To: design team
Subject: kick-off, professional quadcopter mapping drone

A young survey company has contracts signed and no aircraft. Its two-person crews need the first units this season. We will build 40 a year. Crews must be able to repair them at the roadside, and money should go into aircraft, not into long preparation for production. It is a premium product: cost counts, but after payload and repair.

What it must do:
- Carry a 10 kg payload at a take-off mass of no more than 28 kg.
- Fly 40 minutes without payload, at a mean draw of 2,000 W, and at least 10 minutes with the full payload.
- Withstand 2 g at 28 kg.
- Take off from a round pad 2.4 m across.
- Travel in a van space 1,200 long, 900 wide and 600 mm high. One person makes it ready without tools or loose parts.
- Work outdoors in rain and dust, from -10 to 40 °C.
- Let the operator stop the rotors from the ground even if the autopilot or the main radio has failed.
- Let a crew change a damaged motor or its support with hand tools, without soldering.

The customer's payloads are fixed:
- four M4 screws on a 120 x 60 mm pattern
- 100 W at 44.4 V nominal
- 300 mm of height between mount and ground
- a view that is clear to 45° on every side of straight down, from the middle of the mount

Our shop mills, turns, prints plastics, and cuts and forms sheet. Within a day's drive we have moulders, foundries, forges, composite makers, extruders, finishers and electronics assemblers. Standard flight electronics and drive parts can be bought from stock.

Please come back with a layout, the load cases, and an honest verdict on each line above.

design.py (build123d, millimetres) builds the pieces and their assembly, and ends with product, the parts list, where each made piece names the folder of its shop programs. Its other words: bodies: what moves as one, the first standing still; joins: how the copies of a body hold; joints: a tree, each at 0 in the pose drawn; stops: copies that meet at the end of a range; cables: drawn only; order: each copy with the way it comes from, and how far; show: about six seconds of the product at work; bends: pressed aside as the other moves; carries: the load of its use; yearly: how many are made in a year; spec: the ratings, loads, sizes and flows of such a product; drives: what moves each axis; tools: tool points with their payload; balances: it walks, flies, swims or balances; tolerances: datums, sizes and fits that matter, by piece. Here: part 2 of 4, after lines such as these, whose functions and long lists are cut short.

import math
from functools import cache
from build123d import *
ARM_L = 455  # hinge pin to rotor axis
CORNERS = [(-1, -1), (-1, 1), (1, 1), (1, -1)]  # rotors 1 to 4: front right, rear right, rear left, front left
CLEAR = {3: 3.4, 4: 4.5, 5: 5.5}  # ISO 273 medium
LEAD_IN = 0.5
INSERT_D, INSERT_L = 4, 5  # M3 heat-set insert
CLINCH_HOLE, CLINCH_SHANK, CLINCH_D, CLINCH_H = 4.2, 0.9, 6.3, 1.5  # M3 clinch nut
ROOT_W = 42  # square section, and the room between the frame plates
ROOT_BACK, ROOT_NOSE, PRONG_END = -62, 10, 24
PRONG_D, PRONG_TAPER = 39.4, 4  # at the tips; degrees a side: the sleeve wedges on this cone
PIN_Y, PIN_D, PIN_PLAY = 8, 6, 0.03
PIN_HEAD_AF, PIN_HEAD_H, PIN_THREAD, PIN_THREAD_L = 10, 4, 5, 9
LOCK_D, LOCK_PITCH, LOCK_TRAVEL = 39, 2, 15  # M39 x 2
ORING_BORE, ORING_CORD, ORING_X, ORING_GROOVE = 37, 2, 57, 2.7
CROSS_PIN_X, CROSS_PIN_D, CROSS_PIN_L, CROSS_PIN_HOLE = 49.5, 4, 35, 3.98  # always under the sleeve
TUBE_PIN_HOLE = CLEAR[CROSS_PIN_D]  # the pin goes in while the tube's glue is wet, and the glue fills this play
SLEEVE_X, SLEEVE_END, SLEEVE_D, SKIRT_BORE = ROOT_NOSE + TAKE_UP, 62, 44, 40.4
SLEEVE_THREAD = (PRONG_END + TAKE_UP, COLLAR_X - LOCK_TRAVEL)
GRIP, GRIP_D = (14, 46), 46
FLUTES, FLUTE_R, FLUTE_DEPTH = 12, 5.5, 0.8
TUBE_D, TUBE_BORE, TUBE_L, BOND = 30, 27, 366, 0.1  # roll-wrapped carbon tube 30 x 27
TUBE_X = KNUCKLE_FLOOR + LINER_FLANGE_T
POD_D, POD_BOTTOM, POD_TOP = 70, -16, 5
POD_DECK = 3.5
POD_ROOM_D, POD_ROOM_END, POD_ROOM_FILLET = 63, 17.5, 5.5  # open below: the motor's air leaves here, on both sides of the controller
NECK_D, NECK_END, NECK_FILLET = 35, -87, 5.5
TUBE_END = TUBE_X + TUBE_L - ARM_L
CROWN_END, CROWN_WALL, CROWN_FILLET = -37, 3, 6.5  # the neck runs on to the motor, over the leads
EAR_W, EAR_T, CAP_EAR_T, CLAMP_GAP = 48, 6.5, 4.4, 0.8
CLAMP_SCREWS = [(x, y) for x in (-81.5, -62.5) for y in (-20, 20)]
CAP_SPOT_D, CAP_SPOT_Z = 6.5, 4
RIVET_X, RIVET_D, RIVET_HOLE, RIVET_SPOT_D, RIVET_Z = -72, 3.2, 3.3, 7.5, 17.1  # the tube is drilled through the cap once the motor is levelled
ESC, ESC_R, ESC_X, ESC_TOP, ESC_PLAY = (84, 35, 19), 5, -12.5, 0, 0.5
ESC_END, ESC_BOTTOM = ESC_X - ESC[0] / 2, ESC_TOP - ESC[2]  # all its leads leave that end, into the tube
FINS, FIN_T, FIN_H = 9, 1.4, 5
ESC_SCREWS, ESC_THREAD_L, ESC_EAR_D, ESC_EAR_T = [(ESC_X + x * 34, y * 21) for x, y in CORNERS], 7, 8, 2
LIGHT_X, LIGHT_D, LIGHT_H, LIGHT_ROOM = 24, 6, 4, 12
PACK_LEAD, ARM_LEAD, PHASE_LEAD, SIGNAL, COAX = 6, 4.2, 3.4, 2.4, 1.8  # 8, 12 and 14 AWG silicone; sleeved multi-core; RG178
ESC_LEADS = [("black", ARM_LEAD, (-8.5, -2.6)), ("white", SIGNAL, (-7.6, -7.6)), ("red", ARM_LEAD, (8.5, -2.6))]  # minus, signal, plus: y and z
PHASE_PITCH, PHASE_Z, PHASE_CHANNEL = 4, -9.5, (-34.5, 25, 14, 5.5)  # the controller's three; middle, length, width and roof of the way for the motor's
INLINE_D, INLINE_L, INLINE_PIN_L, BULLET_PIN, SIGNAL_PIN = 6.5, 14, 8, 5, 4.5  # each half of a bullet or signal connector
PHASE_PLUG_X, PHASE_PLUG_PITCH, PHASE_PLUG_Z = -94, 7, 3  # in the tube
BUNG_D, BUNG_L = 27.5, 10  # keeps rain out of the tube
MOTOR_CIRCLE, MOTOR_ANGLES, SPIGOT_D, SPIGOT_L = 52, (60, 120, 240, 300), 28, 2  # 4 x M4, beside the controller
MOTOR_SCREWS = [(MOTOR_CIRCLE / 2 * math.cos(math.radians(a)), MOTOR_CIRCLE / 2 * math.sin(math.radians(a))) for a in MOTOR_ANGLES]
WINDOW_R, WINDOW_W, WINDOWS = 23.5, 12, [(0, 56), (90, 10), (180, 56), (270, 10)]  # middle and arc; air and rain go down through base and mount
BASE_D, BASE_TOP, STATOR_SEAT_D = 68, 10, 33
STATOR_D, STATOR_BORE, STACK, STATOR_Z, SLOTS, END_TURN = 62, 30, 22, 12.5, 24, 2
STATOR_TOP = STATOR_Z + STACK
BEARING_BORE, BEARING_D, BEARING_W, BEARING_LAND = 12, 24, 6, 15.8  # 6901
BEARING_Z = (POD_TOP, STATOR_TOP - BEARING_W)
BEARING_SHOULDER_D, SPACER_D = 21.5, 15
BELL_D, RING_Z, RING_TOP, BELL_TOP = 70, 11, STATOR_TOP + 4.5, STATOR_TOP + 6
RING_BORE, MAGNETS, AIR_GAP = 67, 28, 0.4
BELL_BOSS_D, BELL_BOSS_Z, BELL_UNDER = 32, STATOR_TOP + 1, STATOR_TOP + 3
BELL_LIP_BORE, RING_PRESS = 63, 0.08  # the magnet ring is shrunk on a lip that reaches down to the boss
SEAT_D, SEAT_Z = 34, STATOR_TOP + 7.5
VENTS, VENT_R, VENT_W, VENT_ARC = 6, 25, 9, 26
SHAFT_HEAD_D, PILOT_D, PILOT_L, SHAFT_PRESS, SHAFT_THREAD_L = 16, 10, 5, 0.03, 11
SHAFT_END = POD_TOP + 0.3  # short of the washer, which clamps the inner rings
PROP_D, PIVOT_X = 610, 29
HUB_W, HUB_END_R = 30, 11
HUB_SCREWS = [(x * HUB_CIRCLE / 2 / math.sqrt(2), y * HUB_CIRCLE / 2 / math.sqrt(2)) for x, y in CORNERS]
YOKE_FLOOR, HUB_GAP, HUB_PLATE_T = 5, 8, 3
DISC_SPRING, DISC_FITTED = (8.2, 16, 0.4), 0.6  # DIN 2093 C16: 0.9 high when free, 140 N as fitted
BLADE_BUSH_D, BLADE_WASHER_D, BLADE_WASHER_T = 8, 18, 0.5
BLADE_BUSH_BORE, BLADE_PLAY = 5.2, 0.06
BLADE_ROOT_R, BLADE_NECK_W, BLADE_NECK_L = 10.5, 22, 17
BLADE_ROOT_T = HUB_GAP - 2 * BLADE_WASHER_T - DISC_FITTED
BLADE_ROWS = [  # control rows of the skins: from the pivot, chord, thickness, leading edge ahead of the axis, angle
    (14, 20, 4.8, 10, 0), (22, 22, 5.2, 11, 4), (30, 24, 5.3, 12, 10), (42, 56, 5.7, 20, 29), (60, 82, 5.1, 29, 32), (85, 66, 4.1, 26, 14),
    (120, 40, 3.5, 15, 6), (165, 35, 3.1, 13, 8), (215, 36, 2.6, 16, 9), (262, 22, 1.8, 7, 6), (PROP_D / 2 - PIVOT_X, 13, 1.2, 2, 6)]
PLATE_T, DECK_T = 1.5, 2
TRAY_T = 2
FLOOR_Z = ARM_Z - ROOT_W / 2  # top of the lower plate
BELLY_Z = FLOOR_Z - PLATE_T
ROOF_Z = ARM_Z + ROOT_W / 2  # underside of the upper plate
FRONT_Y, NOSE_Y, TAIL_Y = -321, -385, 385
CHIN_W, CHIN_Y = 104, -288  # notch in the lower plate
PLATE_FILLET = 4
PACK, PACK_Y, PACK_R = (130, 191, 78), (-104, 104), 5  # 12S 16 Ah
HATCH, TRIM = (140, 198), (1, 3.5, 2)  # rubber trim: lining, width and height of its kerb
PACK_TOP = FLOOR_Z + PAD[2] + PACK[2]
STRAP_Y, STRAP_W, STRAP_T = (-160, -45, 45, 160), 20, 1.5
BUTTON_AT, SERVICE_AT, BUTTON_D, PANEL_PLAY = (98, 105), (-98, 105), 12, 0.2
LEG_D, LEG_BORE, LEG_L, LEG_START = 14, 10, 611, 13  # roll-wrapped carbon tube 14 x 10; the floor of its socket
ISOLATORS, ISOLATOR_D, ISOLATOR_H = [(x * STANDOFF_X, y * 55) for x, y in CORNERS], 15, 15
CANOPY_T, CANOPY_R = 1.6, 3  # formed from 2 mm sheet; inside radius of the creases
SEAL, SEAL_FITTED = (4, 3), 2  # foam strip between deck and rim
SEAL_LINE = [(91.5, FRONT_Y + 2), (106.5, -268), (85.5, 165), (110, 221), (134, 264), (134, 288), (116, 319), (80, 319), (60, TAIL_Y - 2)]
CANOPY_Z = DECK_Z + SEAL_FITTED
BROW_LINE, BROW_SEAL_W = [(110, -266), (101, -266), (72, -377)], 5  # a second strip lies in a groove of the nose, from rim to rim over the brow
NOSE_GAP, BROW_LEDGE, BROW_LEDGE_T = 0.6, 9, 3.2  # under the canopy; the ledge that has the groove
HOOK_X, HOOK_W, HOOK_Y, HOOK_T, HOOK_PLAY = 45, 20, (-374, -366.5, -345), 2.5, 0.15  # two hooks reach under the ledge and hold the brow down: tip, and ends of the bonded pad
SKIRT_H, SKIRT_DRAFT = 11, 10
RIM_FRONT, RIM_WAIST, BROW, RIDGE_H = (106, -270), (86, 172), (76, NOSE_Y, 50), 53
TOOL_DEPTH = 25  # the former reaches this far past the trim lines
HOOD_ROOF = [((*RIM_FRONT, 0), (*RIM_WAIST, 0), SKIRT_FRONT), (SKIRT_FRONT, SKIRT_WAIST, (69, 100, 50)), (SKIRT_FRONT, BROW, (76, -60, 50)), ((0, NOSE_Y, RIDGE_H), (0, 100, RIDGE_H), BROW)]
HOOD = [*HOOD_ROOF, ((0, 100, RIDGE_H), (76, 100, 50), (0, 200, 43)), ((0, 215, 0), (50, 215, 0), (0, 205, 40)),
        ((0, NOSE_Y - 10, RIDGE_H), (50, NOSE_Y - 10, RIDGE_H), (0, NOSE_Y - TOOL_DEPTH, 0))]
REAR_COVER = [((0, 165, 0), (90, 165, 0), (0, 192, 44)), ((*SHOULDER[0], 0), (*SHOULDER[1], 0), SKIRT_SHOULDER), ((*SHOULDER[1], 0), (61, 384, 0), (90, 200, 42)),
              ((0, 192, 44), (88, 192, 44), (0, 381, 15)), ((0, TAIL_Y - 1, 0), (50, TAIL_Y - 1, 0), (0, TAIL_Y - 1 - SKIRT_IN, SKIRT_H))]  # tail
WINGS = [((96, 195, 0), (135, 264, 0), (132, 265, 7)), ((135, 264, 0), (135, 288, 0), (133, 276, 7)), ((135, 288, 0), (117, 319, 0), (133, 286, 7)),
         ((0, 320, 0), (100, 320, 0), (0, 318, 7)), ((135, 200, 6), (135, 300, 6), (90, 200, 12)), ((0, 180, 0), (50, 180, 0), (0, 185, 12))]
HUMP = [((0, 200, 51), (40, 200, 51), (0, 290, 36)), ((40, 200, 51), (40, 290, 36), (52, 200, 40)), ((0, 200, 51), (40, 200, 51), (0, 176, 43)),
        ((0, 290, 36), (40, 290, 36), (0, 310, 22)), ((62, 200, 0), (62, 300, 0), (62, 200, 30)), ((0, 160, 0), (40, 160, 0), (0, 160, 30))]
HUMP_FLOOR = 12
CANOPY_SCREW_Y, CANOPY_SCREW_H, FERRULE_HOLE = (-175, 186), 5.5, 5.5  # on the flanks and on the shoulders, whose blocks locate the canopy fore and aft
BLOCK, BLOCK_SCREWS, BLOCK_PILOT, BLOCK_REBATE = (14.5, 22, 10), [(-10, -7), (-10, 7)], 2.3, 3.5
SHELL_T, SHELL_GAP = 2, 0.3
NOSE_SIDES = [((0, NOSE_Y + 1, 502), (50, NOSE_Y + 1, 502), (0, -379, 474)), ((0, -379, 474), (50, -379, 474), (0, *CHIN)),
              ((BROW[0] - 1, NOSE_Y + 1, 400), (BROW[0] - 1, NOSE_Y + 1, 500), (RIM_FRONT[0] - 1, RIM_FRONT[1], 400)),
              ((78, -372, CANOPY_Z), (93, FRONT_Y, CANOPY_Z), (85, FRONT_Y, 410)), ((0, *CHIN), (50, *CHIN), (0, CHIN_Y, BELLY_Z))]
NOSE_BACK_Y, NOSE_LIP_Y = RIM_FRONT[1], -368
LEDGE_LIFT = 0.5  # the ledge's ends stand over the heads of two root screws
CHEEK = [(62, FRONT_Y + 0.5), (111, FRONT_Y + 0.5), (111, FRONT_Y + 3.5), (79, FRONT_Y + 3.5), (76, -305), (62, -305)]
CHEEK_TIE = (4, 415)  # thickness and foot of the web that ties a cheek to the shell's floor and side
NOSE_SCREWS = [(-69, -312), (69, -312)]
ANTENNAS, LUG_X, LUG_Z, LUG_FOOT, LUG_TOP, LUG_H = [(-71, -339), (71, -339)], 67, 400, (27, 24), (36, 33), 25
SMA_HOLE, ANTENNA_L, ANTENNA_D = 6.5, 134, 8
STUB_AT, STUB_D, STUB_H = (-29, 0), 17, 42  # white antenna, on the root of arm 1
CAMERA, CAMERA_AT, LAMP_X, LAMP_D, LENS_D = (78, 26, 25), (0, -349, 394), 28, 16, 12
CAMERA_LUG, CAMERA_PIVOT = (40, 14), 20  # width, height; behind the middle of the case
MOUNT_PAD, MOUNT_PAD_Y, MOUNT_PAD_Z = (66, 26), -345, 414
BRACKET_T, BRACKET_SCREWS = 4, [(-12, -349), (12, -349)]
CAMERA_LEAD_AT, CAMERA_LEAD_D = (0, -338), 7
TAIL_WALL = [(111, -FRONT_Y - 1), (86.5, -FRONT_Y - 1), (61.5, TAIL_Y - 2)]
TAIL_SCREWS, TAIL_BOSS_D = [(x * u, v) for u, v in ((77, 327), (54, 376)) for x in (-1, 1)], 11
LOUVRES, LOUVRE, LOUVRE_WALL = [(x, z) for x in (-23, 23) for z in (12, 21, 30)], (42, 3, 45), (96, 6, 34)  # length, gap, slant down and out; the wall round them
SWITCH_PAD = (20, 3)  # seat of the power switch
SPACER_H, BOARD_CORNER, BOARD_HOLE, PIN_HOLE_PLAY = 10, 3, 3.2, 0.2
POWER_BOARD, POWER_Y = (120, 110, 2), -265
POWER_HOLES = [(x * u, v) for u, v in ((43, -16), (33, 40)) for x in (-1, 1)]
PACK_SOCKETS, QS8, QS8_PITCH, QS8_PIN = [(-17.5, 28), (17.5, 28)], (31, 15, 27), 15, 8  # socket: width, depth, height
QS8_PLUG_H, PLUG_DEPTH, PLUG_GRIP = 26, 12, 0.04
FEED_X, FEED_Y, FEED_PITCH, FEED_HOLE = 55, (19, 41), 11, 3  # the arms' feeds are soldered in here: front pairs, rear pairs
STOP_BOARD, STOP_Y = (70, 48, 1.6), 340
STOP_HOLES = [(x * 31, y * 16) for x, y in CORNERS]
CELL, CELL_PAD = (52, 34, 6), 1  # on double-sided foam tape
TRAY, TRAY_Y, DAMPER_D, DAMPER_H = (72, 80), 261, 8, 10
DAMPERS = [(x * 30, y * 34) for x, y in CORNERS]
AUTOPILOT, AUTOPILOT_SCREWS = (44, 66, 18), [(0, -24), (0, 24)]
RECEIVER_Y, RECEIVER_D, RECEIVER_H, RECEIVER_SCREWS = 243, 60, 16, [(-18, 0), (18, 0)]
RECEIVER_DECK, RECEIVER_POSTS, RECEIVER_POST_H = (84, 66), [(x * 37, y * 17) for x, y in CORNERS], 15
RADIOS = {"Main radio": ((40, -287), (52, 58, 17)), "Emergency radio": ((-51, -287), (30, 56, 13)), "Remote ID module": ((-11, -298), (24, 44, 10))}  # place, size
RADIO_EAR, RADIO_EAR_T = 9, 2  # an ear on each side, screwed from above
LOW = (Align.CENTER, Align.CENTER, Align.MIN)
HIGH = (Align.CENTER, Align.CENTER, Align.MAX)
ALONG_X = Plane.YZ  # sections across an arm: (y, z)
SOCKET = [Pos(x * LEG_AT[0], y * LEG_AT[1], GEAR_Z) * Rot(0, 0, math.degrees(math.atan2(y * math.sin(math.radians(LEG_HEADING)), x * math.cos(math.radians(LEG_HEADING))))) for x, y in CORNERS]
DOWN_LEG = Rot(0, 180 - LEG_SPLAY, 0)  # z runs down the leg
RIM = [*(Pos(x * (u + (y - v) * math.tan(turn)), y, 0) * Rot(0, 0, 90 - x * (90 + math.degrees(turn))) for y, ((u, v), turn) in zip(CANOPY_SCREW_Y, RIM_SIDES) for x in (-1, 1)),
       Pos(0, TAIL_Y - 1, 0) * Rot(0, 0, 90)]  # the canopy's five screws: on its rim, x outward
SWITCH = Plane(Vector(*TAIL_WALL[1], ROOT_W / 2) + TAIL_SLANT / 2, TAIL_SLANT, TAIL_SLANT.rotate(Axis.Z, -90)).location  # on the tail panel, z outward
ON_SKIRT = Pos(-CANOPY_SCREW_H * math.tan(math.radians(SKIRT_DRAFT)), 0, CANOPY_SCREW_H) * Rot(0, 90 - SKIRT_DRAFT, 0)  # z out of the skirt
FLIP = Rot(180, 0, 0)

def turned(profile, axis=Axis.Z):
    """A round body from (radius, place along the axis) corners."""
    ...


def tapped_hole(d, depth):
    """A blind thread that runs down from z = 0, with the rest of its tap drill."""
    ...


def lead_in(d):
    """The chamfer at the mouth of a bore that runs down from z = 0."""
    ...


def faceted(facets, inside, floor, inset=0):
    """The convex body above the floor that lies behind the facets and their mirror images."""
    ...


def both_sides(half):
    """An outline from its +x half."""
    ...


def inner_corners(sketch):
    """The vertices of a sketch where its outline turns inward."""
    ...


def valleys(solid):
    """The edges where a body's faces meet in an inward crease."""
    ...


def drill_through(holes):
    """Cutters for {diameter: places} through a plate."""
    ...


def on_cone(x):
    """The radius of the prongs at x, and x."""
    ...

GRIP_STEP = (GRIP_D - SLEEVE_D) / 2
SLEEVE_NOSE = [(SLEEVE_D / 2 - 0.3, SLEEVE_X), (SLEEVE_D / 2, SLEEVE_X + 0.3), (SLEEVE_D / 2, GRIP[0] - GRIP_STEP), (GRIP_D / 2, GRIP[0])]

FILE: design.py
SLEEVE_SKIRT = [(GRIP_D / 2, GRIP[1]), (SLEEVE_D / 2, GRIP[1] + 4 * GRIP_STEP), (SLEEVE_D / 2, SLEEVE_END - 0.5), (SLEEVE_D / 2 - 0.5, SLEEVE_END)]
SKIRT_MOUTH = [(SKIRT_BORE / 2 + 0.5, SLEEVE_END), (SKIRT_BORE / 2, SLEEVE_END - 1.5), (SKIRT_BORE / 2, SLEEVE_THREAD[1])]
NOSE_MOUTH = [(PRONG_D / 2, SLEEVE_THREAD[0]), on_cone(PRONG_END), on_cone(SLEEVE_X + LEAD_IN), (on_cone(SLEEVE_X)[0] + 0.3, SLEEVE_X)]


def make_lock_sleeve():
    with BuildPart() as sleeve:
        add(turned([*SLEEVE_NOSE, *SLEEVE_SKIRT, *SKIRT_MOUTH, (LOCK_D / 2, SLEEVE_THREAD[1]), (LOCK_D / 2, SLEEVE_THREAD[0]), *NOSE_MOUTH], Axis.X))
        with BuildSketch(ALONG_X):
            with PolarLocations(GRIP_D / 2 - FLUTE_DEPTH + FLUTE_R, FLUTES):
                Circle(FLUTE_R)
        extrude(amount=SLEEVE_END, mode=Mode.SUBTRACT)
    return sleeve.part


PIN_SHANK, PIN_NECK, PIN_NECK_D = ROOT_W - 2, 2, 3.8
PIN_TIP = -ROOT_W - PIN_THREAD_L
PIN_SHAFT = [(PIN_THREAD / 2 - 0.6, PIN_TIP), (PIN_THREAD / 2, PIN_TIP + 0.6), (PIN_THREAD / 2, -PIN_SHANK), ((PIN_D - PIN_PLAY) / 2 - 0.3, -PIN_SHANK), ((PIN_D - PIN_PLAY) / 2, 0.6 - PIN_SHANK), ((PIN_D - PIN_PLAY) / 2, 0)]
PIN_HEAD = [(PIN_HEAD_AF * 0.6, 0), (PIN_HEAD_AF * 0.6, PIN_HEAD_H - 0.7), (PIN_HEAD_AF / 2 - 0.2, PIN_HEAD_H)]


def make_hinge_pin():
    """The head bears on z = 0."""
    with BuildPart() as pin:
        add(turned([(0, PIN_TIP), *PIN_SHAFT, *PIN_HEAD, (0, PIN_HEAD_H)]))
        with Locations((0, 0, -PIN_SHANK)):
            add(turned([(PIN_NECK_D / 2, 0), (PIN_D, 0), (PIN_D, -PIN_NECK), (PIN_NECK_D / 2, -PIN_NECK)]), mode=Mode.SUBTRACT)
        with BuildSketch():
            RegularPolygon(PIN_HEAD_AF / 2, 6, major_radius=False)
        extrude(amount=PIN_TIP, both=True, mode=Mode.INTERSECT)
    return pin.part


def make_arm_tube():
    with BuildPart() as tube:
        add(turned([(TUBE_BORE / 2, TUBE_X), (TUBE_D / 2, TUBE_X), (TUBE_D / 2, TUBE_X + TUBE_L), (TUBE_BORE / 2, TUBE_X + TUBE_L)], Axis.X))
        with Locations((CROSS_PIN_X, 0)):
            Cylinder(TUBE_PIN_HOLE / 2, 2 * TUBE_D, mode=Mode.SUBTRACT)
        with Locations((ARM_L + RIVET_X, 0)):
            Cylinder(RIVET_HOLE / 2, TUBE_D, align=LOW, mode=Mode.SUBTRACT)
    return tube.part


# ================================================================ motor pod
def clamp_section(ear, side):
    """Half of the tube clamp, seen along the tube: above its axis (1) or below (-1)."""
    with BuildSketch() as section:
        Circle(NECK_D / 2)
        Rectangle(EAR_W, 2 * ear)
        fillet(inner_corners(section.sketch_local), NECK_FILLET)
        Circle(TUBE_D / 2, mode=Mode.SUBTRACT)
        with Locations((0, side * (CLAMP_GAP + NECK_D) / 2)):
            Rectangle(2 * EAR_W, NECK_D, mode=Mode.INTERSECT)
    return section.sketch


def pod_room():
    with BuildSketch() as room:
        Circle(POD_ROOM_D / 2)
        with Locations((POD_ROOM_END, 0)):
            Rectangle(POD_D, POD_D, align=(Align.MIN, Align.CENTER), mode=Mode.SUBTRACT)
        fillet(room.vertices().group_by(Axis.X)[-1], POD_ROOM_FILLET)
        with Locations((ESC_X, 0)):
            RectangleRounded(ESC[0] + 2 * ESC_PLAY, ESC[1] + 2 * ESC_PLAY, ESC_R + ESC_PLAY)
    return room.sketch


def air_windows():
    with BuildSketch() as windows:
        for middle, arc in WINDOWS:
            SlotArc(Edge.make_circle(WINDOW_R, start_angle=middle - arc / 2, end_angle=middle + arc / 2), WINDOW_W)
    return windows.sketch


def phase_channel():
    with BuildSketch() as way_in:
        with Locations((PHASE_CHANNEL[0], 0)):
            SlotOverall(*PHASE_CHANNEL[1:3])
    return way_in.sketch


def make_motor_mount():
    with BuildPart() as mount:
        with BuildSketch(Plane.XY.offset(POD_BOTTOM)) as outline:
            Circle(POD_D / 2)
            Rectangle(-TUBE_END, EAR_W, align=(Align.MAX, Align.CENTER))
            fillet(inner_corners(outline.sketch_local), NECK_FILLET)
        extrude(amount=POD_TOP - POD_BOTTOM)
        with BuildSketch(ALONG_X.offset(TUBE_END)) as crown:
            Circle(NECK_D / 2)
            Rectangle(EAR_W, 2 * POD_TOP)
            fillet(inner_corners(crown.sketch_local), CROWN_FILLET)
            split(bisect_by=Plane.XZ, keep=Keep.BOTTOM)
        extrude(amount=CROWN_END - TUBE_END)
        extrude(ALONG_X.offset(NECK_END) * clamp_section(EAR_T, -1), TUBE_END - NECK_END, dir=(1, 0, 0))
        extrude(Pos(0, 0, POD_BOTTOM) * pod_room(), POD_TOP - POD_DECK - POD_BOTTOM, dir=(0, 0, 1), mode=Mode.SUBTRACT)
        extrude(phase_channel(), PHASE_CHANNEL[3], dir=(0, 0, 1), mode=Mode.SUBTRACT)
        with BuildSketch():
            Circle(SPIGOT_D / 2)
            with Locations(*MOTOR_SCREWS):
                Circle(CLEAR[4] / 2)
            add(air_windows())
        extrude(amount=POD_TOP, mode=Mode.SUBTRACT)
        with Locations((0, 0, POD_TOP)):
            add(lead_in(SPIGOT_D), mode=Mode.SUBTRACT)
        with BuildSketch(ALONG_X.offset(TUBE_END)):
            Circle(TUBE_BORE / 2)
        extrude(amount=CROWN_END - CROWN_WALL - TUBE_END, mode=Mode.SUBTRACT)
        with Locations(*[Pos(x, y, POD_BOTTOM) * FLIP for x, y in ESC_SCREWS]):
            add(tapped_hole(3, ESC_THREAD_L), mode=Mode.SUBTRACT)
        with Locations(*CLAMP_SCREWS):
            Hole(3 / 2, 2 * EAR_T)
    return mount.part


CAP_END = TUBE_END - 0.5


def make_clamp_cap():
    with BuildPart() as cap:
        extrude(ALONG_X.offset(NECK_END) * clamp_section(CAP_EAR_T, 1), CAP_END - NECK_END, dir=(1, 0, 0))
        for places, hole, spot, z in ((CLAMP_SCREWS, CLEAR[3], CAP_SPOT_D, CAP_SPOT_Z), ([(RIVET_X, 0)], RIVET_HOLE, RIVET_SPOT_D, RIVET_Z)):
            with Locations(*[(x, y, z) for x, y in places]):
                Cylinder(spot / 2, NECK_D, align=LOW, mode=Mode.SUBTRACT)
                Hole(hole / 2, NECK_D)
    return cap.part


BUNG_HOLES = [*((d, place) for _, d, place in ESC_LEADS), *((PHASE_LEAD, (j * pitch, z)) for pitch, z in ((PHASE_PLUG_PITCH, PHASE_PLUG_Z), (PHASE_PITCH, PHASE_Z)) for j in (-1, 0, 1))]


def make_lead_bung():
    """Seen along the tube, as y and z; the foam stretches over each plug as it is pushed through."""
    with BuildPart() as bung:
        Cylinder(BUNG_D / 2, BUNG_L, align=LOW)
        for d, place in BUNG_HOLES:
            with Locations(place):
                Hole(d / 2)
    return bung.part


# ================================================================ motor
STATOR_SEAT = STATOR_BORE - 0.04  # bond line
SEAT_R = (BEARING_D - 0.01) / 2  # K7
BASE_FOOT = POD_TOP - SPIGOT_L
BASE_UNDER = [(SPIGOT_D / 2 - 0.32, BASE_FOOT), (SPIGOT_D / 2 - 0.02, BASE_FOOT + 0.3), (SPIGOT_D / 2 - 0.02, POD_TOP), (BASE_D / 2 - 0.3, POD_TOP), (BASE_D / 2, POD_TOP + 0.3)]
BASE_OVER = [(BASE_D / 2, BASE_TOP - 0.3), (BASE_D / 2 - 0.3, BASE_TOP), (STATOR_SEAT_D / 2, BASE_TOP), (STATOR_SEAT_D / 2, STATOR_Z), (STATOR_SEAT / 2, STATOR_Z), (STATOR_SEAT / 2, STATOR_TOP - 0.5), (STATOR_SEAT / 2 - 0.5, STATOR_TOP)]
UPPER_SEAT = [(SEAT_R + 0.3, STATOR_TOP), (SEAT_R, STATOR_TOP - 0.5), (SEAT_R, BEARING_Z[1]), (BEARING_SHOULDER_D / 2, BEARING_Z[1])]
LOWER_SEAT = [(BEARING_SHOULDER_D / 2, BEARING_Z[0] + BEARING_W), (SEAT_R, BEARING_Z[0] + BEARING_W), (SEAT_R, BASE_FOOT + 0.5), (SEAT_R + 0.3, BASE_FOOT)]


def make_motor_base():
    with BuildPart() as base:
        add(turned([*BASE_UNDER, *BASE_OVER, *UPPER_SEAT, *LOWER_SEAT]))
        with BuildSketch():
            with Locations(*MOTOR_SCREWS):
                Circle(4 / 2)
            add(air_windows())
        extrude(amount=BASE_TOP, mode=Mode.SUBTRACT)
    return base.part


BELL_LIP_R = (RING_BORE + RING_PRESS) / 2
BELL_BELOW = [(BEARING_LAND / 2, STATOR_TOP), (BEARING_LAND / 2, BELL_BOSS_Z), (BELL_LIP_R - 0.3, BELL_BOSS_Z), (BELL_LIP_R, BELL_BOSS_Z + 0.3), (BELL_LIP_R, RING_TOP), (BELL_D / 2, RING_TOP)]
BELL_ABOVE = [(BELL_D / 2, BELL_TOP - 0.8), (BELL_D / 2 - 0.8, BELL_TOP), (SEAT_D / 2 + 2, BELL_TOP), (SEAT_D / 2, SEAT_Z)]
BELL_BORE = [(SHAFT_HEAD_D / 2 + 0.1, SEAT_Z), (SHAFT_HEAD_D / 2 + 0.1, BELL_TOP), (BEARING_BORE / 2 + 0.3, BELL_TOP), (BEARING_BORE / 2, BELL_TOP - 0.5), (BEARING_BORE / 2, STATOR_TOP)]


def make_motor_bell():
    with BuildPart() as bell:
        add(turned([*BELL_BELOW, *BELL_ABOVE, *BELL_BORE]))
        with BuildSketch(Plane.XY.offset(BELL_BOSS_Z)):  # room for the coils
            Circle(BELL_LIP_BORE / 2)
            Circle(BELL_BOSS_D / 2, mode=Mode.SUBTRACT)
        extrude(amount=BELL_UNDER - BELL_BOSS_Z, mode=Mode.SUBTRACT)
        with BuildSketch():
            for k in range(VENTS):
                SlotArc(Edge.make_circle(VENT_R, start_angle=360 / VENTS * k - VENT_ARC / 2, end_angle=360 / VENTS * k + VENT_ARC / 2), VENT_W)
            with Locations(*HUB_SCREWS):
                Circle(3 / 2)
        extrude(amount=SEAT_Z, mode=Mode.SUBTRACT)
    return bell.part


SHAFT_STEM = [(BEARING_BORE / 2 - 0.4, SHAFT_END), (BEARING_BORE / 2, SHAFT_END + 0.8), (BEARING_BORE / 2, STATOR_TOP), ((BEARING_BORE + SHAFT_PRESS) / 2, STATOR_TOP + 0.1), ((BEARING_BORE + SHAFT_PRESS) / 2, BELL_TOP), (SHAFT_HEAD_D / 2, BELL_TOP)]
SHAFT_PILOT = [(SHAFT_HEAD_D / 2, SEAT_Z - 0.1), (PILOT_D / 2 - 0.02, SEAT_Z - 0.1), (PILOT_D / 2 - 0.02, SEAT_Z + PILOT_L - 0.5), (PILOT_D / 2 - 0.52, SEAT_Z + PILOT_L)]


def make_motor_shaft():
    with BuildPart() as shaft:
        add(turned([(0, SHAFT_END), *SHAFT_STEM, *SHAFT_PILOT, (0, SEAT_Z + PILOT_L)]))
        with Locations(Pos(0, 0, SHAFT_END) * FLIP):
            add(tapped_hole(5, SHAFT_THREAD_L), mode=Mode.SUBTRACT)
    return shaft.part


BEARING_GAP, SPACER_BORE = BEARING_Z[1] - BEARING_Z[0] - BEARING_W, BEARING_BORE + 0.2


def make_bearing_spacer():
    with BuildPart() as spacer:
        Cylinder(SPACER_D / 2, BEARING_GAP, align=LOW)
        Hole(SPACER_BORE / 2)
    return spacer.part


def make_stator():
    yoke_r, shoe_r = STATOR_BORE / 2 + 3, STATOR_D / 2 - 1.2
    with BuildPart() as stator:
        with BuildSketch(Plane.XY.offset(STATOR_Z)):
            Circle(STATOR_D / 2)
            Circle(shoe_r, mode=Mode.SUBTRACT)
            with PolarLocations(shoe_r, SLOTS, 180 / SLOTS):
                Rectangle(4, 1.8, mode=Mode.SUBTRACT)
            with PolarLocations((yoke_r + shoe_r) / 2, SLOTS):
                Rectangle(shoe_r - yoke_r + 1, 2.4)
            Circle(yoke_r)
            Circle(STATOR_BORE / 2, mode=Mode.SUBTRACT)
        extrude(amount=STACK)
        with BuildSketch(Plane.XY.offset(STATOR_Z - END_TURN)):  # a coil on each tooth
            with PolarLocations(0, SLOTS):
                Polygon((yoke_r + 0.5, -2.1), (shoe_r - 0.6, -3.4), (shoe_r - 0.6, 3.4), (yoke_r + 0.5, 2.1), align=None)
        extrude(amount=STACK + 2 * END_TURN)
    return stator.part


def make_magnet_ring():
    with BuildPart() as ring:
        add(turned([(RING_BORE / 2, RING_Z), (BELL_D / 2 - 0.4, RING_Z), (BELL_D / 2, RING_Z + 0.4), (BELL_D / 2, RING_TOP), (RING_BORE / 2, RING_TOP)]))
        with BuildSketch(Plane.XY.offset(STATOR_Z)):
            with PolarLocations(STATOR_D / 2 + AIR_GAP, MAGNETS):
                Rectangle((RING_BORE - STATOR_D) / 2, 5.8, align=(Align.MIN, Align.CENTER))
        extrude(amount=STACK)
    return ring.part


# ================================================================ propeller
STOP_X = PIVOT_X - BLADE_NECK_W / 2  # a blade folded square lies against this face
BLOCK_W = HUB_W - 2


def hub_outline():
    with BuildSketch() as outline:
        with BuildLine():
            Polyline(*both_sides([(STOP_X, -HUB_W / 2), (PIVOT_X + HUB_END_R, -HUB_END_R + 2), (PIVOT_X + HUB_END_R, HUB_END_R - 2), (STOP_X, HUB_W / 2)]), close=True)
        make_face()
        fillet(outline.vertices(), HUB_END_R - 1)
        Circle(PILOT_D / 2, mode=Mode.SUBTRACT)
        with Locations(*HUB_SCREWS):
            Circle(CLEAR[3] / 2, mode=Mode.SUBTRACT)
    return outline.sketch


PIVOTS = [(PIVOT_X, 0), (-PIVOT_X, 0)]


def make_hub_yoke():
    with BuildPart() as yoke:
        extrude(hub_outline(), YOKE_FLOOR + HUB_GAP, dir=(0, 0, 1))
        with BuildSketch(Plane.XY.offset(YOKE_FLOOR)):
            Rectangle(4 * PIVOT_X, 2 * HUB_W)
            RectangleRounded(2 * STOP_X, BLOCK_W, 2, mode=Mode.SUBTRACT)
        extrude(amount=HUB_GAP, mode=Mode.SUBTRACT)
        add(drill_through({5: PIVOTS}), mode=Mode.SUBTRACT)
        with Locations(FLIP):
            add(lead_in(PILOT_D), mode=Mode.SUBTRACT)
    return yoke.part


def make_hub_plate():
    with BuildPart() as plate:
        extrude(hub_outline(), HUB_PLATE_T, dir=(0, 0, 1))
        add(drill_through({CLEAR[5]: PIVOTS}), mode=Mode.SUBTRACT)
    return plate.part


BLADE_BUSH_R = (BLADE_BUSH_D - BLADE_PLAY) / 2
BLADE_BUSH_OUTSIDE = [(BLADE_BUSH_R - 0.3, HUB_GAP), (BLADE_BUSH_R, HUB_GAP - 0.3), (BLADE_BUSH_R, 0)]


def make_blade_bush():
    with BuildPart() as bush:
        add(turned([(BLADE_BUSH_BORE / 2, HUB_GAP), *BLADE_BUSH_OUTSIDE, (BLADE_BUSH_BORE / 2, 0)]))
    return bush.part


def blade_poles(side, x, chord, thick, lead, angle):
    """A row of the upper (1) or lower (-1) skin, from the leading to the trailing edge: an oval at the neck that turns into a cambered aerofoil."""
    foil = 1 - math.exp((BLADE_ROWS[0][0] - x) / 20)
    line = [(0, 0), (0, 0.38), (0.3, 0.72 + 0.2 * foil), (0.7, 0.72 - 0.4 * foil), (1, 0.38 - 0.24 * foil), (1, 0)]
    return [Vector(x, lead - back * chord, side * high * thick + foil * 0.2 * chord * back * (1 - back)).rotate(Axis.X, angle) for back, high in line]


@cache
def make_anticlockwise_blade():
    """Origin in the middle of the pivot; the tip points to +x and the leading edge to +y."""
    nets = [[blade_poles(side, *row) for row in BLADE_ROWS] for side in (1, -1)]
    ends = [Face(Wire([Edge.make_bezier(*net[k]) for net in nets])) for k in (0, -1)]
    with BuildPart() as blade:
        add(Solid(Shell([*map(Face.make_bezier_surface, nets), *ends])).fix())
        with BuildSketch():
            Circle(BLADE_ROOT_R)
            Polygon((0, -BLADE_ROOT_R), (8, -BLADE_NECK_W / 2), (BLADE_NECK_L, -BLADE_NECK_W / 2), (BLADE_NECK_L, BLADE_NECK_W / 2), (8, BLADE_NECK_W / 2), (0, BLADE_ROOT_R), align=None)
            Circle(BLADE_BUSH_D / 2, mode=Mode.SUBTRACT)
        extrude(amount=BLADE_ROOT_T / 2, both=True)
    return blade.part


def make_clockwise_blade():
    with BuildPart() as blade:
        add(mirror(make_anticlockwise_blade(), Plane.XZ, mode=Mode.PRIVATE))
    return blade.part


# ================================================================ canopy, nose and tail
@cache
def canopy_body(inset):
    """Hood, rear cover, wings and hump as one body with rounded creases, that far inside the canopy's skin."""
    with BuildPart() as body:
        for facets, inside, floor in ((HOOD, (0, 0, 20), -TOOL_DEPTH), (REAR_COVER, (0, 250, 10), -TOOL_DEPTH - 2), (WINGS, (0, 270, 0), -TOOL_DEPTH + 8), (HUMP, (0, 240, 30), HUMP_FLOOR)):
            core = faceted(facets, inside, floor, CANOPY_R + CANOPY_T).solid()
            add(core.offset_3d(None, CANOPY_R + CANOPY_T - inset))
        fillet(valleys(body.solid()), CANOPY_R + inset)
    return body.part


CANOPY_TRIM = [BROW[:2], (RIM_FRONT[0] + 3, RIM_FRONT[1] + 3 * (RIM_FRONT[1] - NOSE_Y) / (RIM_FRONT[0] - BROW[0]))]  # across each front corner, seen from above


def make_canopy():
    with BuildPart() as canopy:
        add(canopy_body(0))
        add(canopy_body(CANOPY_T), mode=Mode.SUBTRACT)
        with BuildSketch():
            with BuildLine():
                Polyline(*both_sides([*CANOPY_TRIM, (200, CANOPY_TRIM[1][1]), (200, 2 * TAIL_Y)]), close=True)
            make_face()
        extrude(amount=2 * RIDGE_H, dir=(0, 0, 1), mode=Mode.INTERSECT)
        with Locations(*[rim * ON_SKIRT for rim in RIM]):
            Cylinder(FERRULE_HOLE / 2, 4 * CANOPY_T, mode=Mode.SUBTRACT)
    return canopy.part


def make_canopy_block():
    """Origin on the canopy's rim, x outward."""
    face, lean, rebate = -CANOPY_T / math.cos(math.radians(SKIRT_DRAFT)), math.tan(math.radians(SKIRT_DRAFT)), SEAL[1] - SEAL_FITTED + SHELL_GAP
    with BuildPart() as block:
        with BuildSketch(Plane.XZ):
            Polygon((-BLOCK_REBATE, -SEAL_FITTED), (-BLOCK_REBATE, rebate), (face - rebate * lean, rebate), (face - BLOCK[2] * lean, BLOCK[2]), (-BLOCK[0], BLOCK[2]), (-BLOCK[0], -SEAL_FITTED), align=None)
        extrude(amount=BLOCK[1] / 2, both=True)
        chamfer(block.faces().sort_by(Axis.Z)[-1].edges(), 1)
        with Locations(ON_SKIRT * Pos(0, 0, -CANOPY_T)):
            Cylinder(INSERT_D / 2, INSERT_L + 2, align=HIGH, mode=Mode.SUBTRACT)
        with Locations(*BLOCK_SCREWS):
            Cylinder(BLOCK_PILOT / 2, 2 * BLOCK[2], mode=Mode.SUBTRACT)
    return block.part


def antenna_lug(side, inset):
    with BuildPart() as lug:
        for z, (width, length) in ((LUG_Z + inset, LUG_FOOT), (LUG_Z + LUG_H + inset, LUG_TOP)):
            with BuildSketch(Plane.XY.offset(z)):
                with Locations((side * LUG_X, ANTENNAS[0][1])):
                    RectangleRounded(width - 2 * inset - (z > LUG_Z + LUG_H / 2) * 7, length - 2 * inset, 6 - inset)
        loft()
        if inset:  # the hollow ends a wall's thickness under the lug's top
            split(bisect_by=Plane.XY.offset(LUG_Z + LUG_H - inset), keep=Keep.BOTTOM)
    return lug.part


IN_NOSE, NOSE_ROOF, BROW_FLOOR = (0, -340, 460), CANOPY_T + NOSE_GAP, CANOPY_T + SEAL_FITTED  # the last two as depths under the canopy's outer skin


def under_hood(depth):
    return faceted([tuple((x, y, z + CANOPY_Z) for x, y, z in facet) for facet in HOOD_ROOF], IN_NOSE, BELLY_Z - 10, depth)


def brow_band(width, depth, thick, lift=0):
    """A strip along the brow's line, that lies so deep under the canopy's outer skin."""
    with BuildPart() as band:
        with BuildSketch(Plane.XY.offset(CANOPY_Z + lift)):
            with BuildLine():
                Polyline(*both_sides(BROW_LINE))
                offset(amount=width / 2, kind=Kind.INTERSECTION)
            make_face()
        extrude(amount=RIDGE_H, dir=(0, 0, 1))
        add(under_hood(depth), mode=Mode.INTERSECT)
        add(under_hood(depth + thick), mode=Mode.SUBTRACT)
    return band.part


def make_brow_seal():
    """Drawn in place, as thick as it is when free."""
    return brow_band(BROW_SEAL_W, BROW_FLOOR - SEAL[1], SEAL[1])


def make_canopy_hook():
    """Its pad is z = 0, the inside of the canopy's roof."""
    tip, front, back = HOOK_Y
    top = -(NOSE_GAP + BROW_LEDGE_T + HOOK_PLAY)
    with BuildPart() as hook:
        with BuildSketch(ALONG_X):
            Polygon((back, 0), (front, 0), (front, top), (tip + 2, top), (tip, top - HOOK_T / 2), (tip, top - HOOK_T), (front + 2 * HOOK_T, top - HOOK_T), (back, -HOOK_T / 2), align=None)
        extrude(amount=HOOK_W / 2, both=True)
    return hook.part

def cheek_ties():
    """A web from each cheek out to the shell's skin, up to the cheek's top."""
    thick, foot = CHEEK_TIE
    inner, outer = CHEEK[0][0], CHEEK[1][0]
    with BuildPart() as ties:
        with Locations(*[(side * (inner + outer) / 2, FRONT_Y, foot) for side in (-1, 1)]):
            Box(outer - inner, thick, ROOF_Z - SHELL_GAP - foot, align=LOW)
        add(faceted(NOSE_SIDES, IN_NOSE, BELLY_Z), mode=Mode.INTERSECT)
    return ties.part


def make_nose():
    """Drawn in place on the frame."""
    with BuildPart() as nose:
        add(faceted(NOSE_SIDES, IN_NOSE, BELLY_Z))
        add(under_hood(NOSE_ROOF), mode=Mode.INTERSECT)
        split(bisect_by=Plane.XZ.offset(-NOSE_BACK_Y), keep=Keep.TOP)
        for side in (-1, 1):
            add(antenna_lug(side, 0))
        with BuildSketch(Plane.XY.offset(MOUNT_PAD_Z)):
            with Locations((0, MOUNT_PAD_Y)):
                RectangleRounded(*MOUNT_PAD, 3)
        extrude(amount=10)
        room = faceted(NOSE_SIDES, IN_NOSE, BELLY_Z, SHELL_T)
        add(room & under_hood(NOSE_ROOF + BROW_LEDGE_T), mode=Mode.SUBTRACT)
        add(room & Solid.make_box(400, 200, 100, Plane((-200, NOSE_LIP_Y, CANOPY_Z))), mode=Mode.SUBTRACT)  # open under the canopy
        add(brow_band(BROW_LEDGE, NOSE_ROOF, BROW_LEDGE_T, LEDGE_LIFT))
        add(brow_band(BROW_SEAL_W, 0, BROW_FLOOR), mode=Mode.SUBTRACT)
        for side in (-1, 1):
            add(antenna_lug(side, SHELL_T), mode=Mode.SUBTRACT)
            with Locations((side * (CHIN_W / 2 - SHELL_GAP + 100), FRONT_Y - SHELL_GAP, CANOPY_Z)):  # the frame's corners
                Box(200, 200, 100, align=(Align.CENTER, Align.MIN, Align.MAX), mode=Mode.SUBTRACT)
        with Locations((0, CHIN_Y - PLATE_FILLET, CANOPY_Z)):
            Box(200, 200, 100, align=(Align.CENTER, Align.MIN, Align.MAX), mode=Mode.SUBTRACT)
        with BuildSketch(Plane.XY.offset(FLOOR_Z)):  # cheeks, between the plates
            Polygon(*CHEEK, align=None)
            mirror(about=Plane.YZ)
        extrude(amount=ROOT_W - SHELL_GAP)
        add(cheek_ties())
        with Locations(*[(x, y, MOUNT_PAD_Z) for x, y in BRACKET_SCREWS]):
            Cylinder(INSERT_D, 12, align=LOW)
            Cylinder(INSERT_D / 2, INSERT_L + 2, align=LOW, mode=Mode.SUBTRACT)
        with Locations(*[(x, y, FLOOR_Z) for x, y in NOSE_SCREWS]):
            Cylinder(INSERT_D / 2, INSERT_L + 2, align=LOW, mode=Mode.SUBTRACT)
        with Locations(*[(x, y, LUG_Z) for x, y in ANTENNAS]):
            Cylinder(SMA_HOLE / 2, 3 * SHELL_T, mode=Mode.SUBTRACT)
        with Locations((*CAMERA_LEAD_AT, MOUNT_PAD_Z)):
            Cylinder(CAMERA_LEAD_D / 2, 15, align=LOW, mode=Mode.SUBTRACT)
    return nose.part


CAMERA_AXLE = (CAMERA_AT[1] + CAMERA_PIVOT, CAMERA_AT[2])  # y, z


def make_camera_bracket():
    """Drawn in place under the nose."""
    y, z = CAMERA_AXLE
    with BuildPart() as bracket:
        with BuildSketch(Plane.XY.offset(MOUNT_PAD_Z)):
            with Locations((0, MOUNT_PAD_Y)):
                RectangleRounded(*MOUNT_PAD, 3)
        extrude(amount=-BRACKET_T)
        with BuildSketch(ALONG_X.offset(CAMERA_LUG[0] / 2), ALONG_X.offset(-CAMERA_LUG[0] / 2 - BRACKET_T)):
            Polygon((y - 6, z), (y + 6, z), (y + 6, MOUNT_PAD_Z - BRACKET_T), (y, MOUNT_PAD_Z - 1), (y - 6, MOUNT_PAD_Z - 1), align=None)
            with Locations((y, z)):
                Circle(6)
                Circle(CLEAR[3] / 2, mode=Mode.SUBTRACT)
        extrude(amount=BRACKET_T)
        with Locations((0, 0, MOUNT_PAD_Z)):
            add(drill_through({CLEAR[3]: BRACKET_SCREWS, CAMERA_LEAD_D: [CAMERA_LEAD_AT]}), mode=Mode.SUBTRACT)
    return bracket.part


def make_tail_panel():
    """Drawn in place in plan; it stands on z = 0."""
    inner = [(x - (k > 0) * SHELL_T * 0.7, y - SHELL_T) for k, (x, y) in enumerate(TAIL_WALL)]
    with BuildPart() as panel:
        with BuildSketch():
            with BuildLine():
                Polyline(*both_sides(TAIL_WALL), *reversed(both_sides(inner)), close=True)
            make_face()
        extrude(amount=ROOT_W - SHELL_GAP, dir=(0, 0, 1))
        with Locations(*TAIL_SCREWS):
            Cylinder(TAIL_BOSS_D / 2, 12, align=LOW)
            Cylinder(INSERT_D / 2, INSERT_L + 2, align=LOW, mode=Mode.SUBTRACT)
        with Locations((0, TAIL_WALL[2][1], ROOT_W / 2)):
            Box(*LOUVRE_WALL, align=(Align.CENTER, Align.MAX, Align.CENTER))
        with Locations(*[Pos(x, TAIL_WALL[2][1] - LOUVRE_WALL[1] / 2, z) * Rot(-LOUVRE[2], 0, 0) for x, z in LOUVRES]):
            Box(LOUVRE[0], 3 * LOUVRE_WALL[1], LOUVRE[1], mode=Mode.SUBTRACT)
        with Locations(SWITCH):
            Cylinder(SWITCH_PAD[0] / 2, SWITCH_PAD[1], align=HIGH)
            Cylinder(BUTTON_D / 2 + PANEL_PLAY, SWITCH_PAD[1], align=HIGH, mode=Mode.SUBTRACT)
    return panel.part


# ================================================================ trays and boards
TRAY_HOLES = {CLEAR[3]: DAMPERS + AUTOPILOT_SCREWS}
DECK_HOLES = {CLEAR[3]: RECEIVER_POSTS + RECEIVER_SCREWS}


def flat_plate(width, length, thick, radius, holes):
    with BuildPart() as plate:
        with BuildSketch():
            RectangleRounded(width, length, radius)
        extrude(amount=thick)
        add(drill_through(holes), mode=Mode.SUBTRACT)
    return plate.part


def make_autopilot_tray():
    return flat_plate(*TRAY, TRAY_T, 6, TRAY_HOLES)


def make_receiver_deck():
    return flat_plate(*RECEIVER_DECK, TRAY_T, 5, DECK_HOLES)


QS8_PINS = [(x + side * QS8_PITCH / 2, y) for x, y in PACK_SOCKETS for side in (-1, 1)]
FEED_HOLES = [(x * FEED_X, FEED_Y[y > 0] + side * FEED_PITCH / 2) for x, y in CORNERS for side in (-1, 1)]


def make_power_board():
    return flat_plate(*POWER_BOARD, BOARD_CORNER, {BOARD_HOLE: POWER_HOLES, QS8_PIN + PIN_HOLE_PLAY: QS8_PINS, FEED_HOLE: FEED_HOLES})


def make_termination_board():
    return flat_plate(*STOP_BOARD, BOARD_CORNER, {BOARD_HOLE: STOP_HOLES})


# ================================================================ bought units
def case(width, length, height, radius):
    """A closed unit that stands on z = 0."""
    with BuildPart() as unit:
        with BuildSketch():
            RectangleRounded(width, length, radius)
        extrude(amount=height)
        chamfer(unit.faces().sort_by(Axis.Z)[-1].edges(), 1)
    return unit.part


def make_radio(name):
    width, length, height = RADIOS[name][1]
    with BuildPart() as radio:
        add(case(width, length, height, 3))
        with BuildSketch():
            SlotCenterToCenter(width + RADIO_EAR, RADIO_EAR)
            with GridLocations(width + RADIO_EAR, 0, 2, 1):
                Circle(CLEAR[3] / 2, mode=Mode.SUBTRACT)
        extrude(amount=RADIO_EAR_T)
        with Locations((0, 0, height)):
            with GridLocations(5, 0, int(width / 5) - 2, 1):
                Box(2.5, length - 10, 2, align=HIGH, mode=Mode.SUBTRACT)  # cooling ribs
    return radio.part


def make_autopilot():
    with BuildPart() as pilot:
        add(case(*AUTOPILOT, 4))
        with Locations(*AUTOPILOT_SCREWS):
            Cylinder(3 / 2, 6, align=LOW, mode=Mode.SUBTRACT)
        with Locations((0, 0, AUTOPILOT[2])):
            Box(26, 26, 8, align=LOW)  # isolated inertial sensors
        chamfer(pilot.faces().sort_by(Axis.Z)[-1].edges(), 2)
    return pilot.part


def make_satellite_receiver():
    with BuildPart() as receiver:
        Cylinder(RECEIVER_D / 2, RECEIVER_H, align=LOW)
        fillet(receiver.faces().sort_by(Axis.Z)[-1].edges(), 7)
        with Locations(*RECEIVER_SCREWS):
            Cylinder(3 / 2, 6, align=LOW, mode=Mode.SUBTRACT)
    return receiver.part


def make_speed_controller():
    """In the pod's coordinates."""
    length, width, height = ESC
    pitch = (width - FIN_T) / (FINS - 1)
    with BuildPart() as controller:
        with BuildSketch(Plane.XY.offset(ESC_BOTTOM)):
            with Locations((ESC_X, 0)):
                RectangleRounded(length, width, ESC_R)
        extrude(amount=height)
        with BuildSketch(Plane.XY.offset(POD_BOTTOM)):
            for x, y in ESC_SCREWS:
                with Locations((x, y)):
                    Circle(ESC_EAR_D / 2)
                    Rectangle(ESC_EAR_D, ESC_EAR_D, align=(Align.CENTER, Align.MAX if y > 0 else Align.MIN))
                    Circle(CLEAR[3] / 2, mode=Mode.SUBTRACT)
        extrude(amount=-ESC_EAR_T)
        with BuildSketch(Plane.XY.offset(ESC_BOTTOM)):
            with Locations((ESC_X, 0)), GridLocations(0, pitch, 1, FINS - 1):
                Rectangle(length, pitch - FIN_T)
            with Locations((LIGHT_X, 0)):
                Rectangle(LIGHT_ROOM, LIGHT_ROOM)
        extrude(amount=FIN_H, mode=Mode.SUBTRACT)
    return controller.part


def make_position_light():
    """It hangs from z = 0, between the controller's fins."""
    r = LIGHT_D / 2
    return turned([(0, 0), (r, 0), (r, 1 - LIGHT_H), (r - 1, 0.3 - LIGHT_H), (0, -LIGHT_H)])


def make_battery_pack():
    with BuildPart() as pack:
        Box(*PACK, align=LOW)
        fillet(pack.edges(), PACK_R)
    return pack.part


def make_battery_strap():
    """Round a pack and the lower plate, whose underside is z = 0."""
    height = PACK_TOP - BELLY_Z
    with BuildPart() as strap:
        with BuildSketch(Plane.XZ) as loop:
            Rectangle(PACK[0], height, align=(Align.CENTER, Align.MIN))
            fillet(loop.vertices().group_by(Axis.Y)[-1], PACK_R)
        with BuildSketch(Plane.XZ, mode=Mode.PRIVATE) as outside:
            add(loop.sketch_local)
            offset(amount=STRAP_T)
        extrude(outside.sketch, STRAP_W / 2, both=True)
        extrude(loop.sketch, STRAP_W / 2, both=True, mode=Mode.SUBTRACT)
    return strap.part


def edge_trim(width, length, radius):
    """It lines a hatch and stands round it as a kerb; the deck's top is z = 0."""
    lining, kerb, height = TRIM
    with BuildPart() as trim:
        for by, amount in ((kerb, height), (0, -DECK_T)):
            with BuildSketch():
                RectangleRounded(width + 2 * by, length + 2 * by, radius + by)
                RectangleRounded(width - 2 * lining, length - 2 * lining, radius - lining, mode=Mode.SUBTRACT)
            extrude(amount=amount)
    return trim.part


def make_canopy_seal():
    with BuildPart() as seal:
        with BuildSketch():
            with BuildLine():
                FilletPolyline(*both_sides(SEAL_LINE), radius=SEAL[0])
                offset(amount=SEAL[0] / 2)
            make_face()
        extrude(amount=SEAL[1], dir=(0, 0, 1))
    return seal.part


THUMB_SCREW_L = 6


def make_thumb_screw():
    """The ferrule bears on z = 0 and holds the screw captive in the canopy; both are drawn as one, screwed home"""
    neck = FERRULE_HOLE / 2 - 0.05
    with BuildPart() as knob:
        add(turned([(0, -THUMB_SCREW_L), (1.2, -THUMB_SCREW_L), (1.5, 0.4 - THUMB_SCREW_L), (1.5, -CANOPY_T), (neck, -CANOPY_T), (neck, 0), (4, 0), (4, 2.5), (5, 2.5), (5, 6.5), (4.5, 7), (0, 7)]))
        with PolarLocations(5.2, 18):
            Cylinder(0.6, 7, align=LOW, mode=Mode.SUBTRACT)  # knurl
    return knob.part


def keyed(width, height):
    """The outline of a power plug, with two corners cut off."""
    with BuildSketch() as outline:
        Rectangle(width, height)
        chamfer(outline.vertices().group_by(Axis.X)[0], height / 4)
    return outline.sketch


def make_pack_socket():
    width, depth, height = QS8
    with BuildPart() as socket:
        extrude(keyed(width, depth), height)
        extrude(Pos(0, 0, height) * keyed(width - 2, depth - 2), -PLUG_DEPTH, mode=Mode.SUBTRACT)
        with GridLocations(QS8_PITCH, 0, 2, 1):
            Cylinder(QS8_PIN / 2, POWER_BOARD[2] + 1.5, align=HIGH)
    return socket.part


def make_pack_plug():
    width, depth, height = QS8
    with BuildPart() as plug:
        extrude(Pos(0, 0, height) * keyed(width - 2 + PLUG_GRIP, depth - 2 + PLUG_GRIP), -PLUG_DEPTH)
        extrude(Pos(0, 0, height) * keyed(width, depth), QS8_PLUG_H)
    return plug.part


def inline_socket(pin):
    """Its mouth is z = 0, and its lead leaves toward -z."""
    r = INLINE_D / 2
    return turned([(0, -INLINE_L), (r - LEAD_IN, -INLINE_L), (r, 2 - INLINE_L), (r, 0), (pin / 2, 0), (pin / 2, -INLINE_PIN_L - LEAD_IN), (0, -INLINE_PIN_L - LEAD_IN)])


def inline_plug(pin):
    r, tip = INLINE_D / 2, (pin + PLUG_GRIP) / 2
    return turned([(0, -INLINE_PIN_L), (tip - LEAD_IN, -INLINE_PIN_L), (tip, 1 - INLINE_PIN_L), (tip, 0), (r, 0), (r, INLINE_L - 2), (r - LEAD_IN, INLINE_L), (0, INLINE_L)])


def make_cell_pad():
    with BuildPart() as pad:
        Box(*CELL[:2], CELL_PAD, align=LOW)
    return pad.part


def make_backup_cell():
    with BuildPart() as cell:
        Box(*CELL, align=LOW)
        fillet(cell.edges().filter_by(Axis.X), 1.5)
    return cell.part


def make_camera():
    """Origin in the middle of the case; it looks toward -y."""
    width, depth, height = CAMERA
    front = Plane.XZ.offset(depth / 2)
    with BuildPart() as camera:
        with BuildSketch(Plane.XZ):
            RectangleRounded(width, height, 10)
        extrude(amount=depth / 2, both=True)
        chamfer(camera.faces().sort_by(Axis.Y)[0].edges(), 1)
        with BuildSketch(front):
            with GridLocations(2 * LAMP_X, 0, 2, 1):
                Circle(LAMP_D / 2)
            Circle(LENS_D / 2)
        extrude(amount=-2, mode=Mode.SUBTRACT)
        with BuildSketch(ALONG_X):
            with Locations((CAMERA_PIVOT - 5, 0)):
                SlotCenterToCenter(10, CAMERA_LUG[1])
        extrude(amount=CAMERA_LUG[0] / 2, both=True)
        with Locations(*[Pos(side * CAMERA_LUG[0] / 2, CAMERA_PIVOT, 0) * Rot(0, side * 90, 0) for side in (-1, 1)]):
            Cylinder(3 / 2, 6, align=HIGH, mode=Mode.SUBTRACT)
    return camera.part


def make_pane(d):
    return turned([(0, 0), (d / 2, 0), (d / 2, 2), (d / 4, 2.6), (0, 2.8)])


SMA_D, SMA_L, STUB_STUD_L = 6.35, 9, 6  # 1/4-36 bulkhead thread


def make_rod_antenna():
    """Seats on z = 0 and hangs down; the bulkhead stud points up."""
    r = ANTENNA_D / 2
    return turned([(0, SMA_L), (SMA_D / 2, SMA_L), (SMA_D / 2, 0), (r + 2.5, 0), (r + 2.5, -4), (r + 0.5, -10), (r - 0.3, 2 - ANTENNA_L), (r - 1.8, -ANTENNA_L), (0, -ANTENNA_L)])


def make_stub_antenna():
    r = STUB_D / 2
    return turned([(0, STUB_STUD_L), (SMA_D / 2, STUB_STUD_L), (SMA_D / 2, 0), (r, 0), (r - 0.5, 2 - STUB_H), (r - 2.5, -STUB_H), (0, -STUB_H)])


SOLDER_CUPS, BUTTON_L = 4, 19


def panel_socket(barrel, length, flange, height, coupling, depth, insert):
    """Seats on z = 0 with its barrel down; the plug screws into the ring round the insert."""
    tail, floor = -length - SOLDER_CUPS, height - depth
    return turned([(0, tail), (insert / 2, tail), (insert / 2, -length), (barrel / 2, -length), (barrel / 2, 0), (flange / 2, 0), (flange / 2, height - LEAD_IN), (flange / 2 - LEAD_IN, height),
                   (coupling / 2, height), (coupling / 2, floor), (insert / 2, floor), (insert / 2, height - LEAD_IN), (0, height - LEAD_IN)])


def make_button_body():
    r = BUTTON_D / 2
    return turned([(0, -BUTTON_L), (5, -BUTTON_L), (5, -12), (r, -12), (r, 0), (7.5, 0), (7.5, 1.2), (6.7, 2), (4.6, 2), (4.6, -2.5), (0, -2.5)])


BUTTON_TRAVEL = 2


def make_button_cap():
    return turned([(0, -2.5 + BUTTON_TRAVEL), (4.5, -2.5 + BUTTON_TRAVEL), (4.5, 2), (4.2, 2.3), (0, 2.3)])


def make_isolator():
    """The stud goes up into the belly frame from z = 0; the payload plate hangs on the tapped end."""
    r, h = ISOLATOR_D / 2, ISOLATOR_H
    return turned([(0, 7), (2, 7), (2, 0), (r, 0), (r, -2), (r - 1.5, -h / 2), (r, 2 - h), (r, -h), (2, -h), (2, 7 - h), (0, 7 - h)])


def make_damper():
    r, h = DAMPER_D / 2, DAMPER_H
    return turned([(0, 4.5), (1.5, 4.5), (1.5, 0), (r, 0), (r, 1.5), (r - 0.8, h / 2), (r, h - 1.5), (r, h), (1.5, h), (1.5, h - 4.5), (0, h - 4.5)])


# ================================================================ standard parts
def ring(bore, outside, height):
    with BuildPart() as part:
        Cylinder(outside / 2, height, align=LOW)
        Hole(bore / 2)
    return part.part


KEY = {3: 2, 4: 2.5, 5: 3}


def screw(d, length, head, key, top):
    """The head's profile on a shank that points to -z, with its hexagon socket."""
    with BuildPart() as part:
        add(turned([(0, -length), (0.38 * d, -length), (d / 2, 0.12 * d - length), *head, (0, top)]))
        with BuildSketch(Plane.XY.offset(top)):
            RegularPolygon(key / 2, 6, major_radius=False)
        extrude(amount=-0.33 * d, mode=Mode.SUBTRACT)
    return part.part


@cache
def button_screw(d, length):  # ISO 7380
    return screw(d, length, [(d / 2, 0), (0.95 * d, 0), (0.95 * d, 0.08 * d), (0.75 * d, 0.35 * d), (0.42 * d, 0.55 * d)], KEY[d], 0.55 * d)


@cache
def cap_screw(d, length):  # ISO 4762 M3
    return screw(d, length, [(d / 2, 0), (2.75, 0), (2.75, 0.9 * d), (2.5, d)], 2.5, d)


def set_screw(d, length):  # ISO 4026
    return screw(d, length, [(d / 2, 0)], d / 2, 0)


def make_tapping_screw():  # 2.9 x 13
    return turned([(0, -13), (0.3, -13), (1.45, -10.7), (1.45, 0), (2.75, 0), (2.75, 1.3), (1.8, 2.4), (0, 2.4)])


def nut(d, flats, height, collar=0):
    with BuildPart() as part:
        with BuildSketch():
            RegularPolygon(flats / 2, 6, major_radius=False)
        extrude(amount=height)
        if collar:
            Cylinder(0.46 * flats, height + collar, align=LOW)
        Hole(d / 2)
    return part.part


RIVET_GRIP, RIVET_MANDREL = RIVET_Z - TUBE_BORE / 2 + 0.15, 2


def make_rivet_body():
    """A dome-head blind rivet as it is set; the head bears on z = 0."""
    r, bore, back = RIVET_D / 2, RIVET_MANDREL / 2, -RIVET_GRIP
    with BuildPart() as body:
        with BuildSketch(Plane.XZ):
            with BuildLine():
                Polyline((3.35, 0.45), (3.35, 0), (r, 0), (r, back))
                Spline((r, back), (2.3, back - 0.4 * RIVET_D), (0.54 * RIVET_D, back - RIVET_D), tangents=((1, 0), (-0.2, -1)))  # swollen by the mandrel
                Polyline((0.54 * RIVET_D, back - RIVET_D), (bore, back - RIVET_D), (bore, 1.3))
                ThreePointArc((bore, 1.3), (2.15, 1.06), (3.35, 0.45))
            make_face()
        revolve(axis=Axis.Z)
    return body.part


def make_rivet_mandrel():
    tail = -RIVET_GRIP - RIVET_D
    return turned([(0, 0.4), (RIVET_MANDREL / 2, 0.4), (RIVET_MANDREL / 2, tail), (1.47, tail), (1.47, tail - 0.6), (0.8, tail - 1.3), (0, tail - 1.3)])


def dowel(d, length):  # ISO 2338
    r = d / 2
    return turned([(0, 0), (r - 0.4, 0), (r, 0.4), (r, length - 0.4), (r - 0.4, length), (0, length)])


def make_clinch_nut():
    return turned([(1.5, -CLINCH_SHANK), (CLINCH_HOLE / 2, -CLINCH_SHANK), (CLINCH_HOLE / 2, 0), (CLINCH_D / 2, 0), (CLINCH_D / 2, CLINCH_H), (1.5, CLINCH_H)])


def make_disc_spring():
    bore, outside, thick = DISC_SPRING
    return turned([(bore / 2, DISC_FITTED - thick), (outside / 2, 0), (outside / 2, thick), (bore / 2, DISC_FITTED)])


def make_o_ring():
    with BuildPart() as part:
        Torus((ORING_BORE + ORING_CORD) / 2, ORING_CORD / 2)
    return part.part


def make_bearing_outer():
    r, land = BEARING_D / 2, BEARING_LAND / 2 + 0.05
    return turned([(land, 0.3), (r - 2, 0.3), (r - 2, 0), (r - 0.3, 0), (r, 0.3), (r, BEARING_W - 0.3), (r - 0.3, BEARING_W), (r - 2, BEARING_W), (r - 2, BEARING_W - 0.3), (land, BEARING_W - 0.3)])


def make_insert():
    return turned([(1.5, 0), (INSERT_D / 2, 0), (INSERT_D / 2, -INSERT_L), (1.5, -INSERT_L)])


# ================================================================ assembly
def at(points, z, turn=Location()):
    return [Pos(x, y, z) * turn for x, y in points]


def on(places, *parts):
    """Each of the parts' places, on each of the places."""
    return [place * part for place in places for part in parts]


def copies(piece, places):
    return [place * piece for place in places]


OUT = Rot(0, 90, 0)  # z along +x
FLANKS = [Rot(0, 0, 180), Location()]
LEG_PLUGS = on(SOCKET, DOWN_LEG * Pos(0, 0, LEG_START))
